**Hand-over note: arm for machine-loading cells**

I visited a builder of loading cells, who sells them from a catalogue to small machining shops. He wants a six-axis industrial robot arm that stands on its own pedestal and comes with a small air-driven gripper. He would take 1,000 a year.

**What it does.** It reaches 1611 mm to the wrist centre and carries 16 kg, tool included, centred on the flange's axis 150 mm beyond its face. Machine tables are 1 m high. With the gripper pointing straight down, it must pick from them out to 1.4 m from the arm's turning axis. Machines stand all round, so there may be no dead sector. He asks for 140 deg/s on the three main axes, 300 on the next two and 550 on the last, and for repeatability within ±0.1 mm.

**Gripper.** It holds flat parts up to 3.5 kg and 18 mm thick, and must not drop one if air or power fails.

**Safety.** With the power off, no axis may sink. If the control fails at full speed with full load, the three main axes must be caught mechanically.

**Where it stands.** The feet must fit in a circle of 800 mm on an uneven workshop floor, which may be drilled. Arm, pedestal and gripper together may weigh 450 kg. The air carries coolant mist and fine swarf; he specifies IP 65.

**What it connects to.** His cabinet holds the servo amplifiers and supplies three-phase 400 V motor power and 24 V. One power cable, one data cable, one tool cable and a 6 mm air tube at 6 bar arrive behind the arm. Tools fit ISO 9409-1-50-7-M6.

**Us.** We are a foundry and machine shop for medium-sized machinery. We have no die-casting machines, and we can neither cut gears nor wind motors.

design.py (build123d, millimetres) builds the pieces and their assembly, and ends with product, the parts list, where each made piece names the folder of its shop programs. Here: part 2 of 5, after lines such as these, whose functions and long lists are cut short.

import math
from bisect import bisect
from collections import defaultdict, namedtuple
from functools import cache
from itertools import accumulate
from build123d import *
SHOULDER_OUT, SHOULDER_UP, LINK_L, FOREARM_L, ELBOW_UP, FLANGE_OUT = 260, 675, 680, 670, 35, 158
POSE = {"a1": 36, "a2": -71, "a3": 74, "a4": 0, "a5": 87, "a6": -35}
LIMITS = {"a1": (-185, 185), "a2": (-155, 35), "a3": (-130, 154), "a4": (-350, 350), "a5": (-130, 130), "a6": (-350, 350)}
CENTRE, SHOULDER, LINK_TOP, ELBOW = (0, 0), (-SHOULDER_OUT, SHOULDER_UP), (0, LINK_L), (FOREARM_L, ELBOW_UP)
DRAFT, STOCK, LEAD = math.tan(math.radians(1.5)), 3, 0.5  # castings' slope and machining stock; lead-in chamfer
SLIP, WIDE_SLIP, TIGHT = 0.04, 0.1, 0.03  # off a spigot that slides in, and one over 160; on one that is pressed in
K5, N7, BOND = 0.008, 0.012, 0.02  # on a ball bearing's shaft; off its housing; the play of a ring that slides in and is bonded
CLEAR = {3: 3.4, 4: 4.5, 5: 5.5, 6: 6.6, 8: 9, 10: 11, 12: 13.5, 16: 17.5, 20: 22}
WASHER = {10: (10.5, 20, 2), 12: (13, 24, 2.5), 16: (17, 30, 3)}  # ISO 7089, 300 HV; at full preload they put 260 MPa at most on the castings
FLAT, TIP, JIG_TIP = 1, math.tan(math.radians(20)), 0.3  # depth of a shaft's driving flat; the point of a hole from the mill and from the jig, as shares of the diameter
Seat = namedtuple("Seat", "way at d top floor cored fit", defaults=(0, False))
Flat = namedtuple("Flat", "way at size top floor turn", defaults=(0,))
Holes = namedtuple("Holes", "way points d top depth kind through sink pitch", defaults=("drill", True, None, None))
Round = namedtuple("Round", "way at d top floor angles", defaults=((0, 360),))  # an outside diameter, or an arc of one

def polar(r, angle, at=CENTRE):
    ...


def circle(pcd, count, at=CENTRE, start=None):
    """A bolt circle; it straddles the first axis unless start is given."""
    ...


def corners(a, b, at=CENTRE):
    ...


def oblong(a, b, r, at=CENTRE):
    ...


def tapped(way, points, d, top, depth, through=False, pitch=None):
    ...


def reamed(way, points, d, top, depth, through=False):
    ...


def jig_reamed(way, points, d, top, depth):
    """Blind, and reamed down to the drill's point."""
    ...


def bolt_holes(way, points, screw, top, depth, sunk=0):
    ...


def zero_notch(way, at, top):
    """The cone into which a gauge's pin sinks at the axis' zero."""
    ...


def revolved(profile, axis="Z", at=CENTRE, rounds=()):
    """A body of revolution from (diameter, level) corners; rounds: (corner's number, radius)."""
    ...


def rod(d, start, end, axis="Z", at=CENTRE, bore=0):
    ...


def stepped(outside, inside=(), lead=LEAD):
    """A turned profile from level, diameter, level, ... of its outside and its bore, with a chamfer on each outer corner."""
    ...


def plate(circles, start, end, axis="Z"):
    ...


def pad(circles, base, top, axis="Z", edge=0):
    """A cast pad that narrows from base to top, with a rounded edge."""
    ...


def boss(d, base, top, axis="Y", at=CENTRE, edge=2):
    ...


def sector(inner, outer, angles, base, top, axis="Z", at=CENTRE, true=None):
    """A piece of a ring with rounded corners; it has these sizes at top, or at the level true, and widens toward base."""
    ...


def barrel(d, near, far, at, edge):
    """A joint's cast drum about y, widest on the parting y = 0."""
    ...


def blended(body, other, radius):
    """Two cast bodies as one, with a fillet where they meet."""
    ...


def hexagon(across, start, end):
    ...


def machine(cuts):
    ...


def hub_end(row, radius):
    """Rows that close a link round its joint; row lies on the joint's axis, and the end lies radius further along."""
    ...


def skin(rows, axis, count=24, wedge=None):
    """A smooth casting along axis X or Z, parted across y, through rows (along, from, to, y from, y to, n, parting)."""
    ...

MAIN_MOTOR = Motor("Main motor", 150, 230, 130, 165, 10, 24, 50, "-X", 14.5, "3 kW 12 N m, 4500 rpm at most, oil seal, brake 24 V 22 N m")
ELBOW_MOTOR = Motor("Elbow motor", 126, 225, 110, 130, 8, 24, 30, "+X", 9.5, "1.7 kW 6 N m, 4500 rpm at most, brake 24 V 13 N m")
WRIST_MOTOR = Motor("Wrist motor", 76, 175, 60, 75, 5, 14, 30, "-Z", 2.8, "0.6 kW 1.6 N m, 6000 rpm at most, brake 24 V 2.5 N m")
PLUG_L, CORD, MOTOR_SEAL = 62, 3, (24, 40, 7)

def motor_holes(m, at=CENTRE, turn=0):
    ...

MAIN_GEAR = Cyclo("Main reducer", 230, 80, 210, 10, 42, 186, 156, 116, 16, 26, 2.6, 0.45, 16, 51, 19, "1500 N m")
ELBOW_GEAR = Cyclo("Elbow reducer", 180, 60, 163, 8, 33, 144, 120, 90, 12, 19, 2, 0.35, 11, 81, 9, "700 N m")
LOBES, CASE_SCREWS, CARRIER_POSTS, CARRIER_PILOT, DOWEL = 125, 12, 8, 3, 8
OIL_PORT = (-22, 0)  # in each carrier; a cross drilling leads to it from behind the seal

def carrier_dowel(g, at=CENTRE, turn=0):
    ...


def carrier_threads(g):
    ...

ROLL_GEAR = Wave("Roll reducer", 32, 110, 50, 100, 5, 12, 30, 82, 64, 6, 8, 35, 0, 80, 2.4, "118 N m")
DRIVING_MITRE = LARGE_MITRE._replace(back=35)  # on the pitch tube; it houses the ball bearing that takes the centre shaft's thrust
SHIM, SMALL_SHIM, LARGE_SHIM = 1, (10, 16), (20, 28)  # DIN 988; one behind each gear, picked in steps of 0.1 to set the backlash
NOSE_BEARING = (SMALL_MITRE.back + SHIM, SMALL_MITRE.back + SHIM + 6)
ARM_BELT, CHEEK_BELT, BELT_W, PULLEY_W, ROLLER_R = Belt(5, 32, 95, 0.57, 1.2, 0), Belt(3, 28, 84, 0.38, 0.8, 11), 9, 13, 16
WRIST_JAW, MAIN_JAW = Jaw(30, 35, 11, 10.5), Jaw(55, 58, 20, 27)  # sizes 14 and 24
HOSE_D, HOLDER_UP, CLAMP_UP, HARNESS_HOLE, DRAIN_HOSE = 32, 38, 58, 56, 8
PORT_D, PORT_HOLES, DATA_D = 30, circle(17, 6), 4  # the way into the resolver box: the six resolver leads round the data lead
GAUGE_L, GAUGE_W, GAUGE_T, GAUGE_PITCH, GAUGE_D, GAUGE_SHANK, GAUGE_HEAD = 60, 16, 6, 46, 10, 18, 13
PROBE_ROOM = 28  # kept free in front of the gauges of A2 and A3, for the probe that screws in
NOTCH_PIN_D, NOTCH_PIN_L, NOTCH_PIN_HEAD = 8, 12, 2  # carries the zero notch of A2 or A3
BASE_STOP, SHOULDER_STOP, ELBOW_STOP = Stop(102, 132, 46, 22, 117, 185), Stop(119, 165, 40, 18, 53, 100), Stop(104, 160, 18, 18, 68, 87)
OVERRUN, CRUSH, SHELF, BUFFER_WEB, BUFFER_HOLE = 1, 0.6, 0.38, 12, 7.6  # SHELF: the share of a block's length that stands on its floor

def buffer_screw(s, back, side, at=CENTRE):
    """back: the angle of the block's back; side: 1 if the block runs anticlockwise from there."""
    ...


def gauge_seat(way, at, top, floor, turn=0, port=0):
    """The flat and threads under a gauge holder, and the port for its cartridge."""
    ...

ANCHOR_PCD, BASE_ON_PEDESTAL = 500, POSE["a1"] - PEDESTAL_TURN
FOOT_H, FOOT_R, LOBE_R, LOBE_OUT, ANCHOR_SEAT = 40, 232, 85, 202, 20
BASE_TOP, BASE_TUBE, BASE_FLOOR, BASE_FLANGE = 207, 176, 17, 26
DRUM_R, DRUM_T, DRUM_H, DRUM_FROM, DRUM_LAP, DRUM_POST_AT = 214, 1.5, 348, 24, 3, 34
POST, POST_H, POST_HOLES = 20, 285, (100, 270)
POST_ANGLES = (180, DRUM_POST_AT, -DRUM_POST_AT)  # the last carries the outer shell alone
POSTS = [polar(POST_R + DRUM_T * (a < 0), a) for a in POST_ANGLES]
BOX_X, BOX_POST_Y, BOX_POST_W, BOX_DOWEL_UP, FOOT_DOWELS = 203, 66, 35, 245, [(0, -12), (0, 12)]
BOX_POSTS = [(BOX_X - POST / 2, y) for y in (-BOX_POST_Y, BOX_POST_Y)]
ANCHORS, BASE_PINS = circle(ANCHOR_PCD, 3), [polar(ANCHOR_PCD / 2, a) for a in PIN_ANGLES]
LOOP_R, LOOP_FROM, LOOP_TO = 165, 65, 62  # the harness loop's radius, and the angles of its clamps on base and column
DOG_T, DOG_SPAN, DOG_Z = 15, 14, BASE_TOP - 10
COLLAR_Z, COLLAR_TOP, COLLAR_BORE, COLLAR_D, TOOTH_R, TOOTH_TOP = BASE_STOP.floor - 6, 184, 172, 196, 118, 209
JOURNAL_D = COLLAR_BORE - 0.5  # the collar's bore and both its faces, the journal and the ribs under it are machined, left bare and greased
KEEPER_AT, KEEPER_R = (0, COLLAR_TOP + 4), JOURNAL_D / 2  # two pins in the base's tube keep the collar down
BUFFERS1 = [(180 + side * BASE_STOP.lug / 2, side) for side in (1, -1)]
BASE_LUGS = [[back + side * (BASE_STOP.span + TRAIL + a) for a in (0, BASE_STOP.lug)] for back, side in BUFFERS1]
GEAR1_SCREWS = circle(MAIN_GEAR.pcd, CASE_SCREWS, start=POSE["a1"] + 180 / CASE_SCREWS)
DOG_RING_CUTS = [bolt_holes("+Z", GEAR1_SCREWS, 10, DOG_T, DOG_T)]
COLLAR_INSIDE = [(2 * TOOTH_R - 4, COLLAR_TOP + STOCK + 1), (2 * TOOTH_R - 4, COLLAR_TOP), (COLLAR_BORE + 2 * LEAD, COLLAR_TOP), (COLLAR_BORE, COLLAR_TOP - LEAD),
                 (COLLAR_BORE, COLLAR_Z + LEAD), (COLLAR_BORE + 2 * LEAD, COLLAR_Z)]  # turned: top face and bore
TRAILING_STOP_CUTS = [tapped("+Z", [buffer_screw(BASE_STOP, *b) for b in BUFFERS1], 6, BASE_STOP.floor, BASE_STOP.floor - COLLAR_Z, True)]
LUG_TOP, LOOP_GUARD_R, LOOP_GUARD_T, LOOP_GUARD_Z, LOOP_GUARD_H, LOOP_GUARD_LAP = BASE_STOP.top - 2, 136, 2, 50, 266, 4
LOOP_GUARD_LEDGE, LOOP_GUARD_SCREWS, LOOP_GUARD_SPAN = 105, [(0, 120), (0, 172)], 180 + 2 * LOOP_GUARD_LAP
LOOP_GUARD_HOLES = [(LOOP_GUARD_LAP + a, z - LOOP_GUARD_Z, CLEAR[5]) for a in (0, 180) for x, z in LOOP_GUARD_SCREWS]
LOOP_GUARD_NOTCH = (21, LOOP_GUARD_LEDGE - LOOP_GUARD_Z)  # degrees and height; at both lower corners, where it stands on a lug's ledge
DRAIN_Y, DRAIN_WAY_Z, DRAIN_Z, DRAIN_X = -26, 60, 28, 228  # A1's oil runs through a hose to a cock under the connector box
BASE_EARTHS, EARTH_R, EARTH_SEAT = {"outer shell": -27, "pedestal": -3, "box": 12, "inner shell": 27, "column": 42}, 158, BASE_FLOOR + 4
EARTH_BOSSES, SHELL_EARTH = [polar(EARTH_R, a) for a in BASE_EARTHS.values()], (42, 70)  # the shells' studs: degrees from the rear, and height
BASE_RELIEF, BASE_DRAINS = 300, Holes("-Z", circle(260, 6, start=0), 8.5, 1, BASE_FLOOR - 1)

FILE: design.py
BASE_CUTS = [
    Seat("-Z", CENTRE, 590, -STOCK, 0, BASE_RELIEF - 16), bolt_holes("-Z", POSTS + BOX_POSTS, 10, 0, FOOT_H + STOCK, 16), bolt_holes("-Z", ANCHORS, 20, 0, ANCHOR_SEAT + STOCK),
    reamed("-Z", BASE_PINS, 12.2, 0, ANCHOR_SEAT + STOCK, True),
    Seat("+Z", CENTRE, BASE_TUBE + 8, BASE_TOP + CARRIER_PILOT + STOCK, BASE_TOP + CARRIER_PILOT, 60),
    Seat("+Z", CENTRE, MAIN_GEAR.hub, BASE_TOP + CARRIER_PILOT, BASE_TOP, 60, True),
    *[Seat("+Z", p, 40, ANCHOR_SEAT + STOCK, ANCHOR_SEAT) for p in ANCHORS], *[Seat("+Z", p, 31, FOOT_H + STOCK, FOOT_H) for p in POSTS],
    *[Flat("+Z", p, (POST + 10, BOX_POST_W + 10), FOOT_H + STOCK, FOOT_H) for p in BOX_POSTS], Flat("+Z", (DRAIN_X + 12, DRAIN_Y), (24, 32), FOOT_H + STOCK, DRAIN_Z - 12),
    *[Seat("+Z", p, 30, EARTH_SEAT + STOCK, EARTH_SEAT) for p in EARTH_BOSSES], tapped("+Z", EARTH_BOSSES, 5, EARTH_SEAT, 9),
    Round("+Z", CENTRE, JOURNAL_D, BASE_TOP + CARRIER_PILOT, COLLAR_Z),
    *[Round("+Z", CENTRE, 2 * LOOP_GUARD_R, LUG_TOP, LOOP_GUARD_LEDGE, (min(lug) - 6, max(lug) + 6)) for lug in BASE_LUGS],
    bolt_holes("+Z", carrier_threads(MAIN_GEAR).points, 16, BASE_TOP, BASE_FLANGE + STOCK), reamed("+Z", carrier_dowel(MAIN_GEAR), DOWEL, BASE_TOP, BASE_FLANGE + STOCK, True),
    jig_reamed("+Z", [(x + a, y + b) for x, y in BOX_POSTS for a, b in FOOT_DOWELS], 6.02, FOOT_H, 8), tapped("+Z", [polar(LOOP_R, LOOP_FROM)], 8, BASE_FLOOR, BASE_FLOOR, True)]
BASE_OIL_WAY = [Holes("+X", [(DRAIN_Y, DRAIN_WAY_Z)], 12, 90, 22), Holes("+X", [(DRAIN_Y, DRAIN_Z)], 12, DRAIN_X, 58), tapped("+X", [(DRAIN_Y, DRAIN_Z)], 14, DRAIN_X, 18, pitch=1)]
BASE_KEEPERS = [jig_reamed(way, [KEEPER_AT], 6, side * KEEPER_R, 10) for way, side in (("+Y", 1), ("-Y", -1))]
BASE_GUARD_THREADS = [tapped(way, LOOP_GUARD_SCREWS, 5, side * LOOP_GUARD_R, 10) for way, side in (("+Y", 1), ("-Y", -1))]
# The carrier's screws bear, through hardened washers, on faces that a long spot facer cuts from below
BASE_SPOT_FACES = [Seat("-Z", p, WASHER[16][1] + 2, BASE_TOP - BASE_FLANGE - STOCK - 2, BASE_TOP - BASE_FLANGE) for p in carrier_threads(MAIN_GEAR).points]
DRUM_POST_CUTS = [tapped("-Z", [CENTRE], 10, 0, 20), tapped("+X", [(0, z) for z in POST_HOLES], 6, POST / 2, POST, True)]
BOX_POST_CUTS = [*DRUM_POST_CUTS, jig_reamed("-Z", FOOT_DOWELS, 6, 0, 9), jig_reamed("+X", [(0, BOX_DOWEL_UP)], 6, POST / 2, 9)]
DRUM_Z = FOOT_H + STOCK + 0.5
DRUM_SPAN = 180 + DRUM_LAP - DRUM_FROM
INNER_HOLES = [(a - DRUM_FROM, FOOT_H + z - DRUM_Z, CLEAR[6]) for a in POST_ANGLES[:2] for z in POST_HOLES] + [(SHELL_EARTH[0] - DRUM_FROM, SHELL_EARTH[1] - DRUM_Z, CLEAR[5])]
DRUM_HOLES = {"inner": INNER_HOLES, "outer": [(DRUM_SPAN - a, z, d) for a, z, d in INNER_HOLES]}  # degrees from each shell's edge, height, diameter


@cache
def base_casting():
    lobes = [(*polar(LOBE_OUT, a), LOBE_R) if a % 120 else (*polar(-60, a), FOOT_R + 60) for a in range(0, 360, 60)]
    rim, top = FOOT_H + STOCK, BASE_TOP + CARRIER_PILOT + STOCK
    with BuildPart() as casting:
        add(revolved([(0, -STOCK), (620, -STOCK), (620, 22), (444, rim), (372, rim), (362, BASE_FLOOR), (BASE_TUBE + 10, BASE_FLOOR), (BASE_TUBE, top), (0, top)],
            rounds=[(4, 4), (5, 6), (6, 6)]))
        add(pad(lobes, -STOCK, top + 1), mode=Mode.INTERSECT)
        pocket = pad([(ANCHOR_PCD / 2, -34, 23), (ANCHOR_PCD / 2, 34, 23)], rim, ANCHOR_SEAT + STOCK, edge=2)
        add([Rot(0, 0, a) * pocket for a in (60, 180, 300)], mode=Mode.SUBTRACT)
        add([sector(BASE_STOP.inner + 2, LOOP_GUARD_R + 2, lug, BASE_FLOOR - 1, LUG_TOP) for lug in BASE_LUGS])
        add([sector(BASE_TUBE / 2, BASE_STOP.inner + 8, (min(lug) + 5, max(lug) - 5), BASE_FLOOR - 2, COLLAR_Z + STOCK) for lug in BASE_LUGS])
        add(pad(oblong(COLLAR_D + 6, 20, 6), BASE_FLOOR - 1, COLLAR_Z + STOCK))  # the trailing stop lies on these two ribs and on the lugs' webs
        add([boss(18, BASE_FLOOR - 1, EARTH_SEAT + STOCK, "Z", p) for p in EARTH_BOSSES])
    return casting.part


def base_core():
    under = BASE_TOP - BASE_FLANGE - STOCK
    return revolved([(0, -40), (BASE_RELIEF - 2, -40), (BASE_RELIEF, -STOCK), (BASE_RELIEF - 8, 1), (161, 1), (152, under), (68, under), (63, BASE_TOP + 45),
        (0, BASE_TOP + 45)], rounds=[(5, 4)])


def make_base():
    with BuildPart() as base:
        add(base_casting())
        add(base_core(), mode=Mode.SUBTRACT)
        machine([BASE_DRAINS, *BASE_CUTS, *BASE_SPOT_FACES, *BASE_OIL_WAY, *BASE_KEEPERS, *BASE_GUARD_THREADS])
    return base.part


def dog_ring_outline():
    with BuildSketch() as outline:
        Polygon(CENTRE, *[polar(BASE_STOP.outer - 1, side * DOG_SPAN / 2) for side in (-1, 1)], align=None)
        Circle(MAIN_GEAR.od / 2)
        fillet(outline.vertices().filter_by(lambda v: abs(v.Y) > 1), 2)
        Circle(MAIN_GEAR.bore / 2, mode=Mode.SUBTRACT)
    return outline.sketch


def make_dog_ring():
    with BuildPart() as ring:
        extrude(dog_ring_outline(), DOG_T)
        machine(DOG_RING_CUTS)
    return ring.part


@cache
def trailing_stop_casting():
    s, lug, under, top = BASE_STOP, [back for back, side in BUFFERS1], COLLAR_Z - STOCK, COLLAR_TOP + STOCK
    with BuildPart() as casting:
        add(boss(COLLAR_D - 4, under, top, "Z"))
        add(sector(COLLAR_BORE / 2 + 3, s.outer, [back + side * SHELF * s.span for back, side in BUFFERS1], under, s.floor))
        add(sector(COLLAR_BORE / 2 + 5, s.outer - 1.5, lug, under, TOOTH_TOP, true=s.top))
        add(boss(2 * TOOTH_R, TOOTH_TOP + 1, top, "Z"), mode=Mode.SUBTRACT)
    return casting.part


def trailing_stop_core():
    bore, under, top = COLLAR_BORE - 2 * STOCK, COLLAR_Z - STOCK, COLLAR_TOP + STOCK
    return revolved([(0, under), (bore, under), (bore - 4, top), (0, top)])


def make_trailing_stop():
    with BuildPart() as stop:
        add(trailing_stop_casting())
        add(revolved([(0, COLLAR_INSIDE[0][1]), *COLLAR_INSIDE, (0, COLLAR_Z)]), mode=Mode.SUBTRACT)
        split(bisect_by=Plane.XY.offset(COLLAR_Z))
        machine(TRAILING_STOP_CUTS)
    return stop.part


def make_box_post():
    with BuildPart() as post:
        Box(POST, BOX_POST_W, POST_H, align=(Align.CENTER, Align.CENTER, Align.MIN))
        machine(BOX_POST_CUTS)
    return post.part


def make_drum_post():
    with BuildPart() as post:
        Box(POST, POST, POST_H, align=(Align.CENTER, Align.CENTER, Align.MIN))
        machine(DRUM_POST_CUTS)
    return post.part


def rolled_shell(radius, thickness, height, span, holes, notch=None):
    with BuildPart() as shell:
        with BuildSketch(Plane.XZ):
            with Locations((radius, 0)):
                Rectangle(thickness, height, align=Align.MIN)
        revolve(axis=Axis.Z, revolution_arc=span)
        add([Rot(0, 0, a) * rod(d, radius - 2, radius + 4, "X", (0, z)) for a, z, d in holes], mode=Mode.SUBTRACT)
        if notch:
            add([Rot(0, 0, end - notch[0]) * Solid.make_cylinder(radius + 4, notch[1], angle=2 * notch[0]) for end in (0, span)], mode=Mode.SUBTRACT)
    return shell.part


def make_inner_drum_shell():
    return rolled_shell(DRUM_R, DRUM_T, DRUM_H, DRUM_SPAN, DRUM_HOLES["inner"])


def make_outer_drum_shell():
    return rolled_shell(DRUM_R + DRUM_T, DRUM_T, DRUM_H, DRUM_SPAN, DRUM_HOLES["outer"])


def make_rear_loop_guard():
    return rolled_shell(LOOP_GUARD_R, LOOP_GUARD_T, LOOP_GUARD_H, LOOP_GUARD_SPAN, LOOP_GUARD_HOLES, LOOP_GUARD_NOTCH)


def make_front_loop_guard():
    return rolled_shell(LOOP_GUARD_R + LOOP_GUARD_T, LOOP_GUARD_T, LOOP_GUARD_H, LOOP_GUARD_SPAN, LOOP_GUARD_HOLES, LOOP_GUARD_NOTCH)


# ---------------------------------------------------------------- connector box and resolver box; each lies on its back, y upright
Tray = namedtuple("Tray", "w h deep lid")
CONNECTOR_BOX, RESOLVER_BOX, TRAY_WALL, TRAY_FLOOR, CAST_FLOOR = Tray(210, 340, 117, 6), Tray(116, 156, 58, 3), 5, 6, 8
TRAY_BOSS, LAND, GASKET_T, GASKET_ROOM = 30, 13, 3, 2  # a lid seats on four corner lands, and squeezes the foam on the lower rim between them
BOX_Z, BOX_SIDE, RESOLVER_AT = 218, -108, (-32, 59)
RESOLVER_SCREWS, RESOLVER_PORT, BOX_PORT = corners(22, 56), (0, -52), (0, -60)
BOARD_W, BOARD_H, BOARD_T, BOARD_AT, STANDOFF = 80, 100, 1.6, (0, 8), 10
BOARD_HOLES, BOARD_INLET, BOARD_PLUGS = corners(35, 45), (14, -43), [(x, y) for x in (-35.5, 35.5) for y in (-15, 7, 29)]
STANDOFFS = corners(35, 45, BOARD_AT)
BOX_EARTHS = [(-25, -128), (25, -128)]  # from the socket, and to the base
BOX_DOWELS = [(y, FOOT_H + BOX_DOWEL_UP - BOX_Z) for x, y in BOX_POSTS]
BOX_SCREWS = [(y, FOOT_H + z - BOX_Z) for y in (-BOX_POST_Y, BOX_POST_Y) for z in POST_HOLES]
MOTOR_SOCKET, DATA_SOCKET, TOOL_SOCKET, AIR_INLET = (25, -60), (-45, -110), (-45, -20), (-45, -65)
SOCKET_SCREWS = corners(16, 65, MOTOR_SOCKET)  # size 24 B bulkhead housing: 32 x 130
ROUND_SOCKET_SCREWS = corners(12, 12, DATA_SOCKET) + corners(12, 12, TOOL_SOCKET)
DISC_GAUGE = polar(243, -22)  # A1's gauge, on the column; its notch lies on top of the connector box
BOX_NOTCH = zero_notch("+Y", (DISC_GAUGE[1], DISC_GAUGE[0] - BOX_X), CONNECTOR_BOX.h / 2 - 2.6)


def lid_screws(t):
    return corners(t.w / 2 - 8, t.h / 2 - 8)


def tray_bosses(t):
    return corners(t.w / 2 - 6, t.h / 2 - 6)


def tray_cuts(t):
    rims = [rim for side in (-1, 1) for rim in (((side * (t.w / 2 - 10), 0), (40, t.h - 2 * LAND)), ((0, side * (t.h / 2 - 10)), (t.w - 2 * LAND, 40)))]
    return [Flat("-Z", CENTRE, (t.w + 8, t.h + 8), -STOCK, 0), Flat("+Z", CENTRE, (t.w + 20, t.h + 8), t.deep + STOCK, t.deep),
            *[Flat("+Z", at, size, t.deep, t.deep - GASKET_ROOM) for at, size in rims], tapped("+Z", lid_screws(t), 5, t.deep, 12)]


CONNECTOR_PLATE_CUTS = [
    bolt_holes("+Z", lid_screws(CONNECTOR_BOX), 5, CONNECTOR_BOX.lid, CONNECTOR_BOX.lid),
    *[tapped("+Z", points, d, CONNECTOR_BOX.lid, CONNECTOR_BOX.lid, True, pitch) for points, d, pitch in ((SOCKET_SCREWS, 4, None), (ROUND_SOCKET_SCREWS, 3, None), ([AIR_INLET], 14, 1))]]
CONNECTOR_BOX_CUTS = [
    *tray_cuts(CONNECTOR_BOX), Seat("-Z", BOX_PORT, HARNESS_HOLE, 0, CAST_FLOOR + 1), bolt_holes("+Z", BOX_SCREWS, 6, CAST_FLOOR, CAST_FLOOR, 2),
    *[Seat("+Z", p, 40, CAST_FLOOR + 1, TRAY_FLOOR) for p in BOX_EARTHS], tapped("-Z", BOX_EARTHS, 5, 0, CAST_FLOOR, True), reamed("-Z", BOX_DOWELS, 6.02, 0, CAST_FLOOR, True),
    Flat("-X", RESOLVER_AT, (RESOLVER_BOX.h + 16, 140), BOX_SIDE - 2 * STOCK, BOX_SIDE),
    tapped("-X", [(RESOLVER_AT[0] + y, RESOLVER_AT[1] + x) for x, y in RESOLVER_SCREWS], 5, BOX_SIDE, 13, True),
    Seat("-X", (RESOLVER_AT[0] + RESOLVER_PORT[1], RESOLVER_AT[1]), PORT_D, BOX_SIDE, BOX_SIDE + 13)]
RESOLVER_BOX_CUTS = [
    *tray_cuts(RESOLVER_BOX), Flat("+Z", CENTRE, (58, 141), CAST_FLOOR + 1, TRAY_FLOOR), Flat("+Z", BOARD_AT, (BOARD_W, BOARD_H), CAST_FLOOR, TRAY_FLOOR),
    bolt_holes("-Z", RESOLVER_SCREWS, 5, 0, CAST_FLOOR), Seat("-Z", RESOLVER_PORT, PORT_D, 0, CAST_FLOOR + 1), tapped("-Z", STANDOFFS, 3, 0, CAST_FLOOR, True)]


@cache
def tray_casting(t):
    with BuildPart() as tray:
        add(pad(oblong(t.w, t.h, 12), t.deep + STOCK, -STOCK))
        if t is CONNECTOR_BOX:  # the pad that carries the resolver box
            add(pad(oblong(22, RESOLVER_BOX.h + 8, 5, (BOX_SIDE + 6, RESOLVER_AT[0])), t.deep + STOCK, -STOCK))
    return tray.part


def tray_core(t):
    rim = t.deep + STOCK
    room = pad(oblong(t.w - 2 * TRAY_WALL, t.h - 2 * TRAY_WALL, 8), rim, CAST_FLOOR, edge=3)
    return room.cut(*[boss(TRAY_BOSS, 0, rim + 3, "Z", p) for p in tray_bosses(t)])


def tray_gasket(t):
    with BuildPart() as gasket:
        with BuildSketch():
            Rectangle(t.w, t.h)
            Rectangle(t.w - 2 * TRAY_WALL, t.h - 2 * TRAY_WALL, mode=Mode.SUBTRACT)
            with Locations(*tray_bosses(t)):
                Circle(TRAY_BOSS / 2)
            Rectangle(t.w, t.h, mode=Mode.INTERSECT)
            with Locations(*corners(t.w / 2, t.h / 2)):
                Rectangle(2 * LAND + 1, 2 * LAND + 1, mode=Mode.SUBTRACT)
        extrude(amount=GASKET_T)
    return gasket.part


def make_connector_gasket():
    return tray_gasket(CONNECTOR_BOX)


def make_resolver_gasket():
    return tray_gasket(RESOLVER_BOX)


def make_connector_box():
    with BuildPart() as box:
        add(tray_casting(CONNECTOR_BOX))
        add(tray_core(CONNECTOR_BOX), mode=Mode.SUBTRACT)
        machine([*CONNECTOR_BOX_CUTS, BOX_NOTCH])
    return box.part


def make_resolver_box():
    with BuildPart() as box:
        add(tray_casting(RESOLVER_BOX))
        add(tray_core(RESOLVER_BOX), mode=Mode.SUBTRACT)
        machine(RESOLVER_BOX_CUTS)
    return box.part


def make_connector_plate():
    with BuildPart() as lid:
        with BuildSketch():
            RectangleRounded(CONNECTOR_BOX.w, CONNECTOR_BOX.h, 12)
            with Locations(MOTOR_SOCKET):
                RectangleRounded(36, 112, 3, mode=Mode.SUBTRACT)
            with Locations(DATA_SOCKET, TOOL_SOCKET):
                Circle(10.5, mode=Mode.SUBTRACT)
        extrude(amount=CONNECTOR_BOX.lid)
        machine(CONNECTOR_PLATE_CUTS)
    return lid.part


def make_resolver_lid():
    with BuildPart() as lid:
        with BuildSketch():
            RectangleRounded(RESOLVER_BOX.w, RESOLVER_BOX.h, 12)
            with Locations(*lid_screws(RESOLVER_BOX)):
                Circle(CLEAR[5] / 2, mode=Mode.SUBTRACT)
        extrude(amount=RESOLVER_BOX.lid)
    return lid.part


def make_resolver_board():
    with BuildPart() as board:
        with BuildSketch():
            Rectangle(BOARD_W, BOARD_H)
            with Locations(*BOARD_HOLES):
                Circle(1.6, mode=Mode.SUBTRACT)
        extrude(amount=BOARD_T)
    return board.part


def make_standoff():
    with BuildPart() as standoff:
        add([hexagon(5.5, 0, STANDOFF), rod(3, -5, 0)])
        add(rod(3, STANDOFF - 7, STANDOFF), mode=Mode.SUBTRACT)
    return standoff.part


def make_motor_socket():
    with BuildPart() as socket:
        add([plate(oblong(44, 142, 4), 0, 5), plate(oblong(42, 118, 5), 5, 29), plate(oblong(34, 108, 3), -14, 0)])
        add(plate(oblong(35, 111, 3), 12, 29), mode=Mode.SUBTRACT)
        add([rod(2.5, 12, 24, at=(x, 8 * k - 44)) for x in (-9, 0, 9) for k in range(12)])
        machine([bolt_holes("+Z", corners(16, 65), 4, 5, 5)])
    return socket.part


def make_round_socket():
    with BuildPart() as socket:
        add([plate(oblong(32, 32, 4), 0, 3), rod(23, 3, 22, bore=19), rod(20, -10, 0)])
        machine([bolt_holes("+Z", corners(12, 12), 3, 3, 3)])
    return socket.part


# ---------------------------------------------------------------- gear housing and column; z from the mounting face
COLUMN_Z, DISC_D, HOUSING_PILOT, HOUSING_SCREWS = 394, 524, 224, circle(272, 8, start=POSE["a1"] + 8.5)
GEAR1_Z, MOTOR_GAP = BASE_TOP + MAIN_GEAR.length, 115
MOTOR1_Z, HOUSING_FLANGE = GEAR1_Z + MOTOR_GAP, COLUMN_Z - 16
GEAR_HOUSING = stepped((GEAR1_Z - 8, 246, HOUSING_FLANGE, 292, COLUMN_Z, HOUSING_PILOT - WIDE_SLIP, MOTOR1_Z),
                       (GEAR1_Z - 8, MAIN_GEAR.od, GEAR1_Z, 184, MOTOR1_Z - 27, MAIN_MOTOR.spigot, MOTOR1_Z))
LEVEL_PLUG, FILLER, OIL_SEAT = (0, 325), (0, 355), 121  # in the housing's side, inside the drum; the filler takes the breather
HOUSING_DOWEL, WELL_DRAINS = polar(136, 112), [polar(129, a) for a in (-23, 23)]
GEAR_HOUSING_CUTS = [tapped("-Z", GEAR1_SCREWS, 10, GEAR1_Z, 23), bolt_holes("+Z", HOUSING_SCREWS, 10, COLUMN_Z, 16), Holes("+Z", WELL_DRAINS, 11, COLUMN_Z, 16),
                     reamed("+Z", [HOUSING_DOWEL], DOWEL, COLUMN_Z, 10), tapped("+Z", motor_holes(MAIN_MOTOR), 10, MOTOR1_Z, 18.5),
                     *[Seat("+Y", p, 20, OIL_SEAT + 2, OIL_SEAT) for p in (LEVEL_PLUG, FILLER)], tapped("+Y", [LEVEL_PLUG, FILLER], 10, OIL_SEAT, 10, pitch=1),
                     Holes("+Y", [LEVEL_PLUG, FILLER], 8, OIL_SEAT, 30)]

RING_D, RING_NEAR, RING_FAR, LINK_Y = 254, -88, 50, 100
GEAR2_Y = LINK_Y - MAIN_GEAR.length
MOTOR2_Y, PLATE_D, PLATE_Y, PLATE_PILOT, JOINT_CORD = GEAR2_Y - MOTOR_GAP, 222, -74, 184, 6
PLATE_SCREWS = [polar(101, a) for a in (0, 78, 90, 102, 180, 258, 270, 282)]
COLUMN_ROWS = [(400, -200, 196, -126, 126, 4, 0), (440, -238, 184, -125, 125, 4.5, 0), (500, -308, 130, -124, 124, 5, 0), (555, -355, 42, -123, 123, 5.5, 0),
               (600, -376, -22, -122, 122, 6, 0), (645, -376, -84, -120, 120, 6, 0), (700, -360, -156, -116, 116, 6, 0)]
COLUMN_ROOM = [(418, -190, 170, -112, 112, 4, 0), (445, -218, 160, -112, 112, 4.5, 0), (500, -272, 106, -111, 111, 5, 0), (555, -284, 20, -110, 110, 5.5, 0),
               (622, -266, -76, -108, 108, 6, 0)]
COLUMN_WEDGE, ROOM_WEDGE = (-184, -56, 0.34, 0.66), (-172, -48, 0.26, 0.62)
WELL = [(104, -45, 22), (106, 0, 22), (104, 45, 22), (59, 59, 24), (-59, 59, 24), (-62, 0, 24), (-59, -59, 24), (59, -59, 24)]
WINDOW = [(-164, 453, 7), (-164, 507, 7), (-226, 488, 7)]
HOOD_AT, HOOD_D, HOOD_TOP = (180, 0), 128, 468
DISC_SEATS, DISC_HOLDERS, DISC_EARTHS = 406, [(0, 228), (150, 172)], [(72, 214), (-72, 214), (-120, 190)]  # the level of the seats on the disc
RING_GAUGE, RING_GAUGE_Z = (-SHOULDER_OUT, RING_FAR - 9), SHOULDER_UP + 132
LINK_LUG2 = (86, 124)  # degrees, on the link arm
BUFFERS2 = [(90 + a + face - side * (OVERRUN + SHOULDER_STOP.span), side) for a, face, side in zip(LIMITS["a2"], LINK_LUG2, (1, -1))]
FRONT_PLUG, FRONT_PLUG_X = (0, 436), -248
FORK_PAD, FORK_PAD_Y = [(24, 464), (24, 516)], -134  # for the fork-lift pocket
COLUMN_CUTS = [
    Seat("-Z", CENTRE, DISC_D + 10, COLUMN_Z - 2 * STOCK, COLUMN_Z, 150), Seat("-Z", CENTRE, HOUSING_PILOT, COLUMN_Z, MOTOR1_Z + 1, 160, True),
    tapped("-Z", HOUSING_SCREWS, 10, COLUMN_Z, 19.5), reamed("-Z", [HOUSING_DOWEL], DOWEL + 0.02, COLUMN_Z, 11), tapped("-Z", [polar(LOOP_R, LOOP_TO)], 8, COLUMN_Z, 12),
    Seat("+Y", SHOULDER, 2 * SHOULDER_STOP.inner + 2, SHOULDER_STOP.top, RING_FAR, 220),
    Seat("+Y", SHOULDER, MAIN_GEAR.od, RING_FAR, GEAR2_Y, 222, True),
    Seat("+Y", SHOULDER, 226, GEAR2_Y + STOCK, GEAR2_Y, 174), tapped("+Y", circle(MAIN_GEAR.pcd, CASE_SCREWS, SHOULDER), 10, GEAR2_Y, 21),
    tapped("+Y", [buffer_screw(SHOULDER_STOP, *b, SHOULDER) for b in BUFFERS2], 6, SHOULDER_STOP.floor, 11),
    Seat("-Y", SHOULDER, PLATE_D + 10, RING_NEAR - 12, PLATE_Y, 174), Seat("-Y", SHOULDER, PLATE_PILOT + 8, PLATE_Y, PLATE_Y + 0.8 * CORD, 174),
    Seat("-Y", SHOULDER, PLATE_PILOT, PLATE_Y + 0.8 * CORD, PLATE_Y + 8, 174, True),
    tapped("-Y", [(SHOULDER[0] + a, SHOULDER[1] + b) for a, b in PLATE_SCREWS], 6, PLATE_Y, 15),
    Flat("-Y", (24, 490), (46, 96), FORK_PAD_Y - STOCK, FORK_PAD_Y), tapped("-Y", FORK_PAD, 12, FORK_PAD_Y, 15),
    Flat("+Z", (RING_GAUGE[0], 20), (76, 78), RING_GAUGE_Z + 4, RING_GAUGE_Z), tapped("+Z", circle(GAUGE_PITCH, 2, RING_GAUGE, 0), 4, RING_GAUGE_Z, 7.5),
    Flat("+Z", (RING_GAUGE[0], 4), (PROBE_ROOM, 56), RING_GAUGE_Z, RING_GAUGE_Z + (GAUGE_W - PROBE_ROOM) / 2),
    *gauge_seat("+Z", DISC_GAUGE, DISC_SEATS + 6, DISC_SEATS, 68, 12), *[Seat("+Z", p, 40, DISC_SEATS + 6, DISC_SEATS) for p in (*DISC_HOLDERS, *DISC_EARTHS)],
    tapped("+Z", DISC_HOLDERS, 8, DISC_SEATS, 12, True), tapped("+Z", DISC_EARTHS, 5, DISC_SEATS, 12, True)]
FRONT_PLUG_HOLE = Holes("-X", [FRONT_PLUG], 12, FRONT_PLUG_X, 44)  # lets the core sand out
MOTOR_PLATE = stepped((MOTOR2_Y, 186, RING_NEAR, PLATE_D, PLATE_Y, PLATE_PILOT - WIDE_SLIP, PLATE_Y + 6), (MOTOR2_Y, MAIN_MOTOR.spigot, PLATE_Y + 6))
PLATE_PLUGS = [(0, -84), (0, 84)]  # oil drain, and filler with breather
MOTOR_PLATE_CUTS = [bolt_holes("-Y", PLATE_SCREWS, 6, RING_NEAR, PLATE_Y - RING_NEAR, 7), tapped("-Y", motor_holes(MAIN_MOTOR), 10, MOTOR2_Y, 18.5),
                    tapped("-Y", PLATE_PLUGS, 10, MOTOR2_Y, PLATE_Y + 6 - MOTOR2_Y, True, 1)]


def make_gear_housing():
    with BuildPart() as housing:
        add(revolved(GEAR_HOUSING))
        machine(GEAR_HOUSING_CUTS)
    return housing.part


@cache
def column_casting():
    s, under = SHOULDER_STOP, COLUMN_Z - 2 * STOCK
    gauge_pad = oblong(GAUGE_L + 4, 24, 5, (RING_GAUGE[0], RING_GAUGE_Z - 8))
    with BuildPart() as casting:
        add(blended(skin(COLUMN_ROWS, "Z", 16, COLUMN_WEDGE), barrel(RING_D, RING_NEAR, RING_FAR + STOCK, SHOULDER, 5), 8))
        add(revolved([(0, under), (DISC_D, under), (DISC_D, 407), (390, 411), (290, 421), (0, 424)], rounds=[(2, 8), (3, 60)]))
        add(revolved([(0, 400), (HOOD_D + 6, 400), (HOOD_D - 6, HOOD_TOP - 4), (0, HOOD_TOP)], at=HOOD_AT, rounds=[(2, 44)]))
        add([pad(gauge_pad, 0, end, "Y") for end in (RING_FAR - 0.5, -12)])
        for back, side in BUFFERS2:
            add(sector(s.inner - 1, s.outer + 1, (back - side * 3, back + side * s.span), s.top, s.floor, "Y", SHOULDER), mode=Mode.SUBTRACT)  # room for the buffer
            add(sector(s.inner - 2, s.outer, (back, back - side * s.lug), s.floor - 4, s.top, "Y", SHOULDER))
        shelf = [(back + side * SHELF * s.span) % 360 for back, side in BUFFERS2]
        add([sector(s.inner - 6, s.outer + 2, shelf, 0, end, "Y", SHOULDER) for end in (s.floor, -s.floor)])
        add(pad([(*p, 19) for p in FORK_PAD], -90, FORK_PAD_Y - STOCK, "Y", 3))
        add(pad([(FORK_PAD[0][0], 408, 12), (*FORK_PAD[0], 12)], -90, FORK_PAD_Y + 2, "Y", 3))  # its rib down to the disc
        add(boss(22, -200, FRONT_PLUG_X, "X", FRONT_PLUG, 3))
    return casting.part


@cache
def column_cores():
    """The room round motor 1 with its well, window and harness way; and the shoulder bore."""
    with BuildPart() as room:
        add(skin(COLUMN_ROOM, "Z", 12, ROOM_WEDGE))
        add(rod(RING_D - 14, -130, 130, "Y", SHOULDER), mode=Mode.SUBTRACT)
        add(pad(oblong(90, 90, 16, (-144, 612)), 130, SHOULDER_STOP.floor - 12, "Y", 6), mode=Mode.SUBTRACT)  # metal under the upper buffer's lug
        add(plate(WELL, COLUMN_Z - 60, 720))
        add(revolved([(0, COLUMN_Z - 60), (HARNESS_HOLE, COLUMN_Z - 60), (HARNESS_HOLE, 419), (100, 419), (96, HOOD_TOP - 13), (0, HOOD_TOP - 11)], at=HOOD_AT, rounds=[(4, 32)]))
        add(pad(WINDOW, -50, -135, "Y"))
    return room.part, revolved([(0, -130), (172, -130), (178, 0), (178, GEAR2_Y + STOCK), (224, GEAR2_Y + STOCK), (224, RING_FAR + STOCK), (221, 100), (0, 100)], "Y", SHOULDER)


def make_column():
    with BuildPart() as column:
        add(column_casting())
        add(column_cores(), mode=Mode.SUBTRACT)
        machine([*COLUMN_CUTS, FRONT_PLUG_HOLE])
    return column.part


def make_motor_plate():
    with BuildPart() as disc:
        add(revolved(MOTOR_PLATE, "Y"))
        machine(MOTOR_PLATE_CUTS)
    return disc.part


# ---------------------------------------------------------------- link arm; the origin on axis 2, z toward axis 3
LINK_FACE, LINK_PARTING, LINK_WALL = 104, 140, 9
LINK_WAIST = [(90, -119, 96, LINK_FACE, 206, 5, LINK_PARTING), (165, -113, 56, LINK_FACE, 208, 5, LINK_PARTING), (260, -108, 47, LINK_FACE, 206, 5, LINK_PARTING),
              (400, -104, 44, LINK_FACE, 200, 5, LINK_PARTING), (520, -102, 46, LINK_FACE, 194, 5, LINK_PARTING), (595, -102, 76, LINK_FACE, 188, 5, LINK_PARTING)]
LINK_ROWS = hub_end((0, -122, 122, LINK_FACE, 202, 6, LINK_PARTING), -122)[::-1] + LINK_WAIST + hub_end((LINK_L, -102, 102, LINK_FACE, 184, 6, LINK_PARTING), 102)
LINK_HUBS = [(CENTRE, MAIN_GEAR, 126, -90 - POSE["a2"]), (LINK_TOP, ELBOW_GEAR, 123, POSE["a3"] - 90)]  # centre, reducer, face under the screw heads, clocking
LINK_HOLDERS, LINK_EARTH, LINK_HOLDER_Y = [(-66, 220), (-62, 480)], (-40, 310), 214
LINK_PAD_Y = LINK_Y - CARRIER_PILOT
LINK_LUG3, LUG2_Y, LUG3_Y = (276, 296), 59, 71
LINK_NOTCH = (0, RING_GAUGE_Z + GAUGE_W / 2 - SHOULDER_UP)
# A3 is zeroed at 110 degrees. Its notch pin lies flush in the middle of the lug, whose milled face is the land for the gauge's pin
ELBOW_ZERO, ELBOW_NOTCH_R, LUG3_MIDDLE = 110, 143, sum(LINK_LUG3) / 2
ELBOW_NOTCH = polar(ELBOW_NOTCH_R, LUG3_MIDDLE, LINK_TOP)
GREASE_OUTLET = polar(OIL_PORT[0], LINK_HUBS[1][3], LINK_TOP)  # the way to the breather in the elbow reducer's carrier
RELIEF, LINK_FIXING = 5, Holes("-Y", [p for at, g, seat, turn in LINK_HUBS for p in circle(40, 4, at, turn + 45)], 8.5, LINK_Y, 26)  # holes that hold it for machining
LINK_ARM_CUTS = [
    *[cut for at, g, seat, turn in LINK_HUBS for cut in (
        Seat("-Y", at, g.hub + 24, LINK_PAD_Y - STOCK, LINK_PAD_Y, 60), Seat("-Y", at, g.hub, LINK_PAD_Y, LINK_Y, 60, True),
        bolt_holes("-Y", circle(g.out_pcd, CARRIER_POSTS, at, turn + 180 / CARRIER_POSTS), g.out_screw, LINK_Y, seat + STOCK - LINK_Y),
        reamed("-Y", carrier_dowel(g, at, turn), DOWEL, LINK_Y, 12),
        Seat("+Y", at, g.out_pcd + WASHER[g.out_screw][1] + 2, seat + STOCK, seat, 60))],
    Flat("-Y", polar(140, sum(LINK_LUG2) / 2), (116, 64), LUG2_Y - STOCK - 1, LUG2_Y, sum(LINK_LUG2) / 2 - 90), reamed("-Y", [LINK_NOTCH], NOTCH_PIN_D, LUG2_Y, NOTCH_PIN_L + 1),
    Flat("-Y", polar((ELBOW_STOP.inner + ELBOW_STOP.outer) / 2, LUG3_MIDDLE, LINK_TOP), (68, 68), LUG3_Y - STOCK - 1, LUG3_Y, LUG3_MIDDLE - 270),
    Seat("-Y", ELBOW_NOTCH, 15, LUG3_Y, LUG3_Y + NOTCH_PIN_HEAD), reamed("-Y", [ELBOW_NOTCH], NOTCH_PIN_D, LUG3_Y + NOTCH_PIN_HEAD, NOTCH_PIN_L + 1),
    Seat("-Y", GREASE_OUTLET, 20, LINK_Y, LINK_HUBS[1][2] + STOCK),
    *[Seat("+Y", p, 36, LINK_HOLDER_Y + STOCK, LINK_HOLDER_Y) for p in (*LINK_HOLDERS, LINK_EARTH)],
    tapped("+Y", LINK_HOLDERS, 8, LINK_HOLDER_Y, 12), tapped("+Y", [LINK_EARTH], 5, LINK_HOLDER_Y, 9)]

@cache
def link_arm_casting():
    with BuildPart() as casting:
        add(skin(LINK_ROWS, "Z", 48))
        add([boss(g.hub + 18, LINK_PARTING - 4, LINK_PAD_Y - STOCK, at=at) for at, g, seat, turn in LINK_HUBS])
        add(sector(SHOULDER_STOP.inner, SHOULDER_STOP.outer, LINK_LUG2, LINK_PARTING - 4, LUG2_Y - STOCK, "Y"))
        add(sector(ELBOW_STOP.inner, ELBOW_STOP.outer, LINK_LUG3, LINK_PARTING, LUG3_Y - STOCK, "Y", LINK_TOP))
        add([boss(30, 170, LINK_HOLDER_Y + STOCK, at=p) for p in (*LINK_HOLDERS, LINK_EARTH)])
        add([boss(62, LINK_PAD_Y - 2 * STOCK, LINK_Y + RELIEF, at=at, edge=3) for at in (CENTRE, LINK_TOP)], mode=Mode.SUBTRACT)
    return casting.part


@cache
def link_arm_core():
    """The hollow of the beam, open to the recess in each hub."""
    rows = [(z, a + LINK_WALL, min(b, 62) - LINK_WALL - 2, c + LINK_WALL, d - LINK_WALL, 4, mid) for z, a, b, c, d, n, mid in LINK_WAIST]
    with BuildPart() as core:
        add(skin([(104, *rows[0][1:]), *rows[1:-1], (530, *rows[-2][1:])], "Z", 12))
        add(pad(oblong(110, 100, 12, (-36, 126)), LINK_FACE, 130, "Y", 6), mode=Mode.SUBTRACT)  # metal under the lug
        add([rod(46, 60, 120, at=(-16, 160)), rod(40, 515, LINK_L - 45, at=(-16, 152))])
        for at, g, seat, turn in LINK_HUBS:
            add(revolved([(0, seat - RELIEF), (56, seat - RELIEF), (66, seat + STOCK), (g.hub + 2, seat + STOCK), (g.hub + 8, 175), (g.hub + 4, 250), (0, 250)], "Y",
                at, [(1, 3), (3, 5)]))
    return core.part


def make_link_arm():
    with BuildPart() as link:
        add(link_arm_casting())
        add(link_arm_core(), mode=Mode.SUBTRACT)
        machine([LINK_FIXING, *LINK_ARM_CUTS])
    return link.part


# ---------------------------------------------------------------- forearm; the origin at the wrist centre, x toward the motors
ARM_FRONT, ARM_REAR, ARM_PILOT, WRIST_D, WRIST_PCD, WRIST_SCREWS = 288, 770, 96, 166, 153, 20
ELBOW_D, ELBOW_FAR, MOTOR3_Y, MOTOR3_TURN = 202, 70, -85, -45
GEAR3_Y, BULKHEAD, WRIST_DOWEL = LINK_Y - ELBOW_GEAR.length, ARM_REAR - 16, (0, 60)
GEAR3_SEAT, INPUT_SEAL = GEAR3_Y - 5, (28, 40, 7)  # the seal plate shuts the elbow reducer, which is packed with grease in place of oil
SEAL_PLATE = stepped((GEAR3_SEAT - 5, 56, GEAR3_SEAT, ELBOW_GEAR.od - WIDE_SLIP, GEAR3_Y), (GEAR3_SEAT - 5, 32, GEAR3_Y - INPUT_SEAL[2], INPUT_SEAL[1], GEAR3_Y))
# Fresh grease goes in by a nipple on top of the elbow and through the seal plate, crosses the reducer, and leaves by the breather's port in the carrier
GREASE_R, GREASE_WAY, GREASE_RING, GREASE_INLET, ELBOW_TOP = 66, 5, (8, 2), (ELBOW[0], 24), ELBOW[1] + ELBOW_D / 2
GREASE_PORT = polar(GREASE_R, 90, ELBOW)
SEAL_PLATE_CUTS = [bolt_holes("+Y", circle(ELBOW_GEAR.pcd, CASE_SCREWS), 8, GEAR3_Y, GEAR3_Y - GEAR3_SEAT), Holes("+Y", [(0, GREASE_R)], GREASE_WAY, GEAR3_Y, GEAR3_Y - GEAR3_SEAT)]
ARM_LUGS_Y = 87  # top of the lugs that hold the raw casting
ARM_ROWS = [(ARM_FRONT - 8, -83, 83, -83, 83, 2, 0), (302, -83, 83, -83, 83, 2, 0), (320, -69, 69, -69, 69, 2, 0), (342, -61, 60, -60, 60, 2, 0), (390, -60, 65, -60, 60, 2, 0),
            (465, -60, 78, -62, 62, 2.2, 0), (555, -63, 88, -65, 65, 2.5, 0), (612, -72, 104, -67, 67, 3, 0), (672, -96, 122, -67, 67, 3.5, 0),
            (735, -132, 134, -64, 64, 4, 0), (ARM_REAR + 5, -138, 138, -59, 59, 5, 0)]
ARM_ROOM = [(240, -44, 44, -44, 44, 2, 0), (310, -44, 44, -44, 44, 2, 0), (350, -51, 51, -51, 51, 2, 0), (465, -52, 70, -54, 54, 2.2, 0), (555, -55, 79, -57, 57, 2.5, 0),
            (612, -63, 94, -58, 58, 3, 0), (672, -85, 112, -58, 58, 3.3, 0), (BULKHEAD, -124, 126, -52, 52, 4, 0)]
PULLEY4_X, PULLEY5_X, COUPLING_X = 779, 794, 808
# Motors 4, 5 and 6; the first two are staggered like their belts, so that each belt runs over its motor's shaft.
# The third has the same shaft, which ends flush with its coupling hub and so sets the motor 38 further back than the second
MOTOR_SEATS = [((0, -ARM_BELT.centres), PULLEY4_X + WRIST_MOTOR.reach), ((0, ARM_BELT.centres), PULLEY5_X + WRIST_MOTOR.reach),
               (CENTRE, COUPLING_X + WRIST_JAW.length - WRIST_JAW.hub + WRIST_MOTOR.reach)]
FLANGE_TOP = MOTOR_SEATS[1][1] + STOCK
# Motors 4 and 5 enter 1 nearer the centre, while the slack belt is guided through its window; they are then levered outward, and the tension is measured there
MOTOR_SHIFT, MOTOR_RING = 1, (63, 2)
BELT_WINDOWS, BELT_WINDOW, WINDOW_COVER, WINDOW_Y, WINDOW_SCREWS = [(789, -62), (802, 62)], (22, 72), (36, 98), 56, [(0, -43), (0, 43)]
COVER_T, CASE_GASKET_T, SQUEEZED = 3, 1, 0.85
REAR_SCREWS, REAR_HEADS, REAR_DOWELS, REAR_EARTH = corners(40, 120), ARM_REAR + 25, [(-46, 0), (46, 0)], (46, 80)
ARM_HOLDERS = [((400, 0), 72), ((535, 0), 96)]
BRACKET_SCREWS, BRACKET_Y, BRACKET_T, BRACKET_END = [(782, -70), (782, -40)], -68, 10, (945, -48)
BUFFERS3 = [((face + 90 - a - side * (OVERRUN + ELBOW_STOP.span)) % 360, side) for a, face, side in zip(LIMITS["a3"], LINK_LUG3[::-1], (-1, 1))]
# A3's gauge hangs on two ribs under the elbow and points at the link arm; the probe goes in between the ribs from the motor's side
ELBOW_GAUGE_AXIS = polar(ELBOW_NOTCH_R, LUG3_MIDDLE + 90 - ELBOW_ZERO, ELBOW)
ELBOW_GAUGE, ELBOW_GAUGE_Z = (ELBOW_GAUGE_AXIS[0], LUG3_Y - GAUGE_W), ELBOW_GAUGE_AXIS[1] + GAUGE_W / 2
ELBOW_GAUGE_SCREWS = circle(GAUGE_PITCH, 2, ELBOW_GAUGE, 0)
FLOAT, FLOAT_PLAY = 1.5, 0.01  # the roll tube is located at its front end only: its rear bearing's outer ring slides in the bulkhead, with this end room and play
FOREARM_CUTS = [
    Seat("+Y", ELBOW, ELBOW_D + 4, ARM_LUGS_Y, ELBOW_FAR, 170), Seat("+Y", ELBOW, ELBOW_GEAR.od, ELBOW_FAR, GEAR3_SEAT, 172, True),
    Seat("+Y", ELBOW, 176, GEAR3_SEAT + STOCK, GEAR3_SEAT, 100), tapped("+Y", circle(ELBOW_GEAR.pcd, CASE_SCREWS, ELBOW), 8, GEAR3_SEAT, 14),
    tapped("+Y", [buffer_screw(ELBOW_STOP, *b, ELBOW) for b in BUFFERS3], 6, ELBOW_STOP.floor, 11),
    Flat("+Y", (ELBOW_GAUGE[0], ELBOW_GAUGE_Z - 8), (GAUGE_L + 18, 16), ELBOW_FAR, ELBOW_GAUGE[1] - 10),
    Seat("+Y", GREASE_PORT, GREASE_RING[0] + 2 * GREASE_RING[1], GEAR3_SEAT, GEAR3_SEAT - 0.8 * GREASE_RING[1]),
    Holes("+Y", [GREASE_PORT], GREASE_WAY, GEAR3_SEAT, GEAR3_SEAT - GREASE_INLET[1], through=False),
    Seat("-Y", ELBOW, 190, MOTOR3_Y - STOCK, MOTOR3_Y, 98), Seat("-Y", ELBOW, ELBOW_MOTOR.spigot, MOTOR3_Y, MOTOR3_Y + 6, 98, True),
    tapped("-Y", motor_holes(ELBOW_MOTOR, ELBOW, MOTOR3_TURN), 8, MOTOR3_Y, 15.5),
    Seat("-X", CENTRE, WRIST_D + 8, ARM_FRONT - 8, ARM_FRONT, 84), Seat("-X", CENTRE, ARM_PILOT, ARM_FRONT, ARM_FRONT + 8, 84, True),
    tapped("-X", circle(WRIST_PCD, WRIST_SCREWS), 6, ARM_FRONT, 10.5), reamed("-X", [WRIST_DOWEL], 6.02, ARM_FRONT, 8),
    Flat("+X", CENTRE, (146, 286), ARM_REAR + 5, ARM_REAR), Seat("+X", CENTRE, 42, ARM_REAR, BULKHEAD - 1, 34), Seat("+X", CENTRE, 47 + FLOAT_PLAY, ARM_REAR, ARM_REAR - 7 - FLOAT, 42, True),
    tapped("+X", REAR_SCREWS, 8, ARM_REAR, 17), reamed("+X", REAR_DOWELS, 6, ARM_REAR, 9),
    *[Flat("-Y", (at[0], z + 8), (50, 16), -18, 18) for at, z in ARM_HOLDERS]]
FOREARM_JIG_HOLES = [*[tapped("+Z", [at], 8, z, 19, True) for at, z in ARM_HOLDERS], tapped("-Z", ELBOW_GAUGE_SCREWS, 4, ELBOW_GAUGE_Z, 7.5),
                     Holes("+Z", [GREASE_INLET], GREASE_WAY + 1, ELBOW_TOP, ELBOW_TOP - GREASE_PORT[1] + 6, "jig drill", False), tapped("+Z", [GREASE_INLET], 10, ELBOW_TOP, 8, pitch=1)]
MOTOR_FLANGE_CUTS = [
    Flat("-X", CENTRE, (150, 286), ARM_REAR - STOCK, ARM_REAR), reamed("-X", REAR_DOWELS, 6.05, ARM_REAR, 9),
    *[cut for at, x in MOTOR_SEATS for cut in (
        Flat("+X", at, (124, 92), x + STOCK, x), Seat("+X", at, MOTOR_RING[0] + 2.2 * MOTOR_RING[1], x, x - 0.8 * MOTOR_RING[1], 50),
        Seat("+X", at, WRIST_MOTOR.spigot + 2 * MOTOR_SHIFT * (at != CENTRE), x - 0.8 * MOTOR_RING[1], min(x - 18, COUPLING_X), 50, True),
        tapped("+X", motor_holes(WRIST_MOTOR, at), 5, x, 13))],
    tapped("+X", [REAR_EARTH], 5, MOTOR_SEATS[1][1], 9), bolt_holes("+X", REAR_SCREWS, 8, FLANGE_TOP, FLANGE_TOP - ARM_REAR, FLANGE_TOP - REAR_HEADS),
    *[cut for x, z in BELT_WINDOWS for cut in (
        Flat("+Y", (x, z), [size + 6 for size in WINDOW_COVER], WINDOW_Y + STOCK, WINDOW_Y), Flat("+Y", (x, z), BELT_WINDOW, WINDOW_Y, 28),
        tapped("+Y", [(x + a, z + b) for a, b in WINDOW_SCREWS], 4, WINDOW_Y, 10))],
    Flat("-Y", (784, -55), (44, 68), BRACKET_Y - STOCK, BRACKET_Y), tapped("-Y", BRACKET_SCREWS, 6, BRACKET_Y, 12)]
HOSE_BRACKET_CUTS = [tapped("+Z", [BRACKET_END], 8, BRACKET_T, BRACKET_T, True), bolt_holes("+Z", BRACKET_SCREWS, 6, BRACKET_T, BRACKET_T)]


@cache
def forearm_casting():
    s = ELBOW_STOP
    with BuildPart() as casting:
        add(blended(skin(ARM_ROWS, "X", 44), barrel(ELBOW_D, -78, ELBOW_FAR + STOCK, ELBOW, 22), 10))
        add(pad([(*p, 22) for p in circle(ELBOW_MOTOR.pcd + 8, 4, ELBOW, 0)], -30, MOTOR3_Y - STOCK, "Y", 4))
        add(sector(s.inner - 10, s.outer + 2, [back + side * SHELF * s.span for back, side in BUFFERS3], 20, s.floor, "Y", ELBOW))
        add(sector(s.inner - 6, s.outer, [back for back, side in BUFFERS3], s.floor - 4, s.top, "Y", ELBOW))
        add([pad(oblong(34, 36, 5, (at[0], z + STOCK - 18)), 0, end, "Y", 3) for at, z in ARM_HOLDERS for end in (-17, 17)])
        add([pad(oblong(16, 52, 5, (x, ELBOW_GAUGE_Z - STOCK + 24)), 0, end, "Y", 2) for x, y in ELBOW_GAUGE_SCREWS for end in (-8, y + 10)])
    return casting.part


@cache
def forearm_core():
    with BuildPart() as core:
        add(skin(ARM_ROOM, "X", 20))
        for solid in (rod(ELBOW_D - 8, 12, 100, "Y", ELBOW), pad(oblong(84, 96, 12, (556, 26)), 80, 46, "Y", 4)):
            add(solid, mode=Mode.SUBTRACT)
        add(revolved([(0, 560), (46, 560), (46, BULKHEAD - 0.5), (36, BULKHEAD - 0.5), (36, ARM_REAR + 50), (0, ARM_REAR + 50)], "X"))
        add(revolved([(0, -130), (98, -130), (104, -20), (104, GEAR3_SEAT + STOCK), (174, GEAR3_SEAT + STOCK), (174, ELBOW_FAR + STOCK), (171, 115), (0, 115)], "Y", ELBOW))
    return core.part


def make_forearm():
    with BuildPart() as arm:
        add(forearm_casting())
        add(forearm_core(), mode=Mode.SUBTRACT)
        machine(FOREARM_CUTS + FOREARM_JIG_HOLES)
    return arm.part


def make_seal_plate():
    with BuildPart() as disc:
        add(revolved(SEAL_PLATE, "Y"))
        machine(SEAL_PLATE_CUTS)
    return disc.part


@cache
def motor_flange_casting():
    """It houses the two belts; the forearm's milled rear face is their floor."""
    with BuildPart() as casting:
        add(pad(oblong(118, 278, 32), ARM_REAR - STOCK, FLANGE_TOP, "X", 4))
        add(pad(oblong(140, 120, 6, (0, -106)), FLANGE_TOP + 1, MOTOR_SEATS[0][1] + STOCK, "X", 2), mode=Mode.SUBTRACT)
        add(pad(oblong(82, 80, 12), FLANGE_TOP - 10, MOTOR_SEATS[2][1] + STOCK, "X", 2))
        add(pad(oblong(24, 56, 5, (BRACKET_Y - STOCK + 12, -55)), ARM_REAR - STOCK, 798, "X", 2))
    return casting.part


def motor_flange_core():
    """The room for both belts, and the three motors' bores."""
    floor = ARM_REAR - STOCK
    with BuildPart() as core:
        for ((y, z), x), r in zip(MOTOR_SEATS, (35, 34)):
            add([pad(sorted([(0, 0, r), (0, z, r)]), floor, end, "X", 3) for end in (x - 14, floor - 20)])
        add([boss(52, floor, x + STOCK + 15, "X", at) for at, x in MOTOR_SEATS])
    return core.part


def make_motor_flange():
    with BuildPart() as flange:
        add(motor_flange_casting())
        add(motor_flange_core(), mode=Mode.SUBTRACT)
        machine(MOTOR_FLANGE_CUTS)
    return flange.part


def hose_bracket_outline():
    with BuildSketch() as outline:
        with Locations((780, -55)):
            RectangleRounded(38, 58, 6)
        with Locations(((780 + BRACKET_END[0]) / 2, BRACKET_END[1])):
            SlotCenterToCenter(BRACKET_END[0] - 780, 26)
    return outline.sketch


def make_hose_bracket():
    with BuildPart() as bracket:
        extrude(hose_bracket_outline(), BRACKET_T)
        machine(HOSE_BRACKET_CUTS)
    return bracket.part


# The three nested wrist shafts, along x; the inner two are steadied on the way, so that they whirl only above 9000 rpm
GEAR4_X, SHAFT_LEAD, NEEDLE_W, SEALED_NEEDLE_W = 224, 0.3, 10, 16  # the front needle bearing runs in oil; the rear one is sealed on both sides and greased for life
Shaft = namedtuple("Shaft", "outside inside flats")
Groove = namedtuple("Groove", "d start end")
ROLL_END, PITCH_END, PITCH_NOSE, NECK_BEARING = PULLEY4_X + PULLEY_W, PULLEY5_X + PULLEY_W, NOSE_BEARING[1] + 0.5, DRIVING_MITRE.back + SHIM
STEADIES = (280, 540, PITCH_END - 4)  # ball bearings on the centre shaft; their outer rings float in the pitch tube's honed bore
ROLL_SEAL, PITCH_SEAL, CENTRE_SEAL = (35, 47, 7), (22, 28, 4), (10, 15, 3)  # one on each shaft keeps the wrist's oil from the forearm and the belts
ROLL_TUBE = Shaft((GEAR4_X, 35 + K5, ARM_FRONT + 8, 38, ARM_REAR - 7, 35 + K5, ROLL_END),
                  (GEAR4_X, 28, GEAR4_X + NEEDLE_W + PITCH_SEAL[2], 24, ROLL_END - SEALED_NEEDLE_W, 26, ROLL_END), (16, PULLEY_W))
PITCH_TUBE = Shaft((PITCH_NOSE, 20 + K5, NECK_BEARING + 12, 22, ROLL_END - SEALED_NEEDLE_W - FLOAT, 20 + K5, PITCH_END), (PITCH_NOSE, 15 + SLIP, PITCH_END), (11, PULLEY_W))
CENTRE_SHAFT = Shaft((10, 10 - BOND, COUPLING_X + WRIST_JAW.hub), (), (8, WRIST_JAW.hub))
CROSS_BEARINGS, CROSS_PULLEY_Y, CROSS_SEAL = (22, 35), 60, (10, 22, 7)
CROSS_SHAFT = Shaft((10, 10 + K5, CROSS_BEARINGS[0] + 6, 13, CROSS_BEARINGS[1], 10 + K5, CROSS_PULLEY_Y + PULLEY_W), (), (12, PULLEY_W))


def shaft_flats(s):
    """A driving flat at each end; a pulley stops against the step where its flat ends."""
    ends = ((s.outside[0] + s.flats[0] - 15, s.outside[1]), (s.outside[-1] - s.flats[1] + 15, s.outside[-2]))
    return [Flat("+X", (0, z), (40, 30), d / 2, round(d) / 2 - FLAT) for z, d in ends]


def wrist_shaft(s):
    with BuildPart() as shaft:
        add(revolved(stepped(s.outside, s.inside, SHAFT_LEAD)))
        machine(shaft_flats(s))
    return shaft.part


def make_roll_tube():
    return wrist_shaft(ROLL_TUBE)


def make_pitch_tube():
    return wrist_shaft(PITCH_TUBE)


def make_centre_shaft():
    return wrist_shaft(CENTRE_SHAFT)


def make_cross_shaft():
    return wrist_shaft(CROSS_SHAFT)


# ---------------------------------------------------------------- wrist sleeve, roll hub and neck, in the forearm's frame
SLEEVE_X, SLEEVE_HEADS, SLEEVE_WALL, SLEEVE_END = 186, 197, GEAR4_X + ROLL_GEAR.length, ARM_FRONT + 5
HUB_D, HUB_X, HUB_SEAL, NECK_PILOT, NECK_PCD, NECK_FACE = 138, 135, (120, 140, 12), 100, 122, 123
SLEEVE_GAUGE, SLEEVE_GAUGE_Y = (255, 0), -79.8
SLEEVE_BEARING = SLEEVE_X + HUB_SEAL[2]  # a thin ball bearing shares the wrist's tilting moment with the roll reducer's rollers
# The wrist has three small rooms of gear oil ISO VG 150, each four fifths full, so that in any pose a gear dips and throws oil on the rest
# Neck's head, 0.09 l: a seal behind the pitch tube's bearing shuts it, with a plug above and one below. Swing, 0.055 l: one plug.
# Roll reducer, 0.15 l: a wall with a seal shuts it off from the dry hub; two holes in the hub lead to the sleeve, which has its two plugs.
WALL_SEAL, OIL_WALL_D, OIL_WALL_X, OIL_WALL_END = (22, 35, 7), 86, GEAR4_X - 18, GEAR4_X - 8
HEAD_SEAL_X, HEAD_PLUG_SEAT, SLEEVE_PLUG, SLEEVE_PLUG_SEAT = NECK_BEARING + 13, 46, (235, 0), WRIST_D / 2 - 3
SLEEVE_PLUGS = (("+Y", 1), ("-Z", -1))
OIL_WALL = stepped((OIL_WALL_X, OIL_WALL_D - SLIP, OIL_WALL_END), (OIL_WALL_X, 28, OIL_WALL_END - WALL_SEAL[2], WALL_SEAL[1], OIL_WALL_END))
NECK_DOWEL = polar(NECK_PCD / 2, 30)
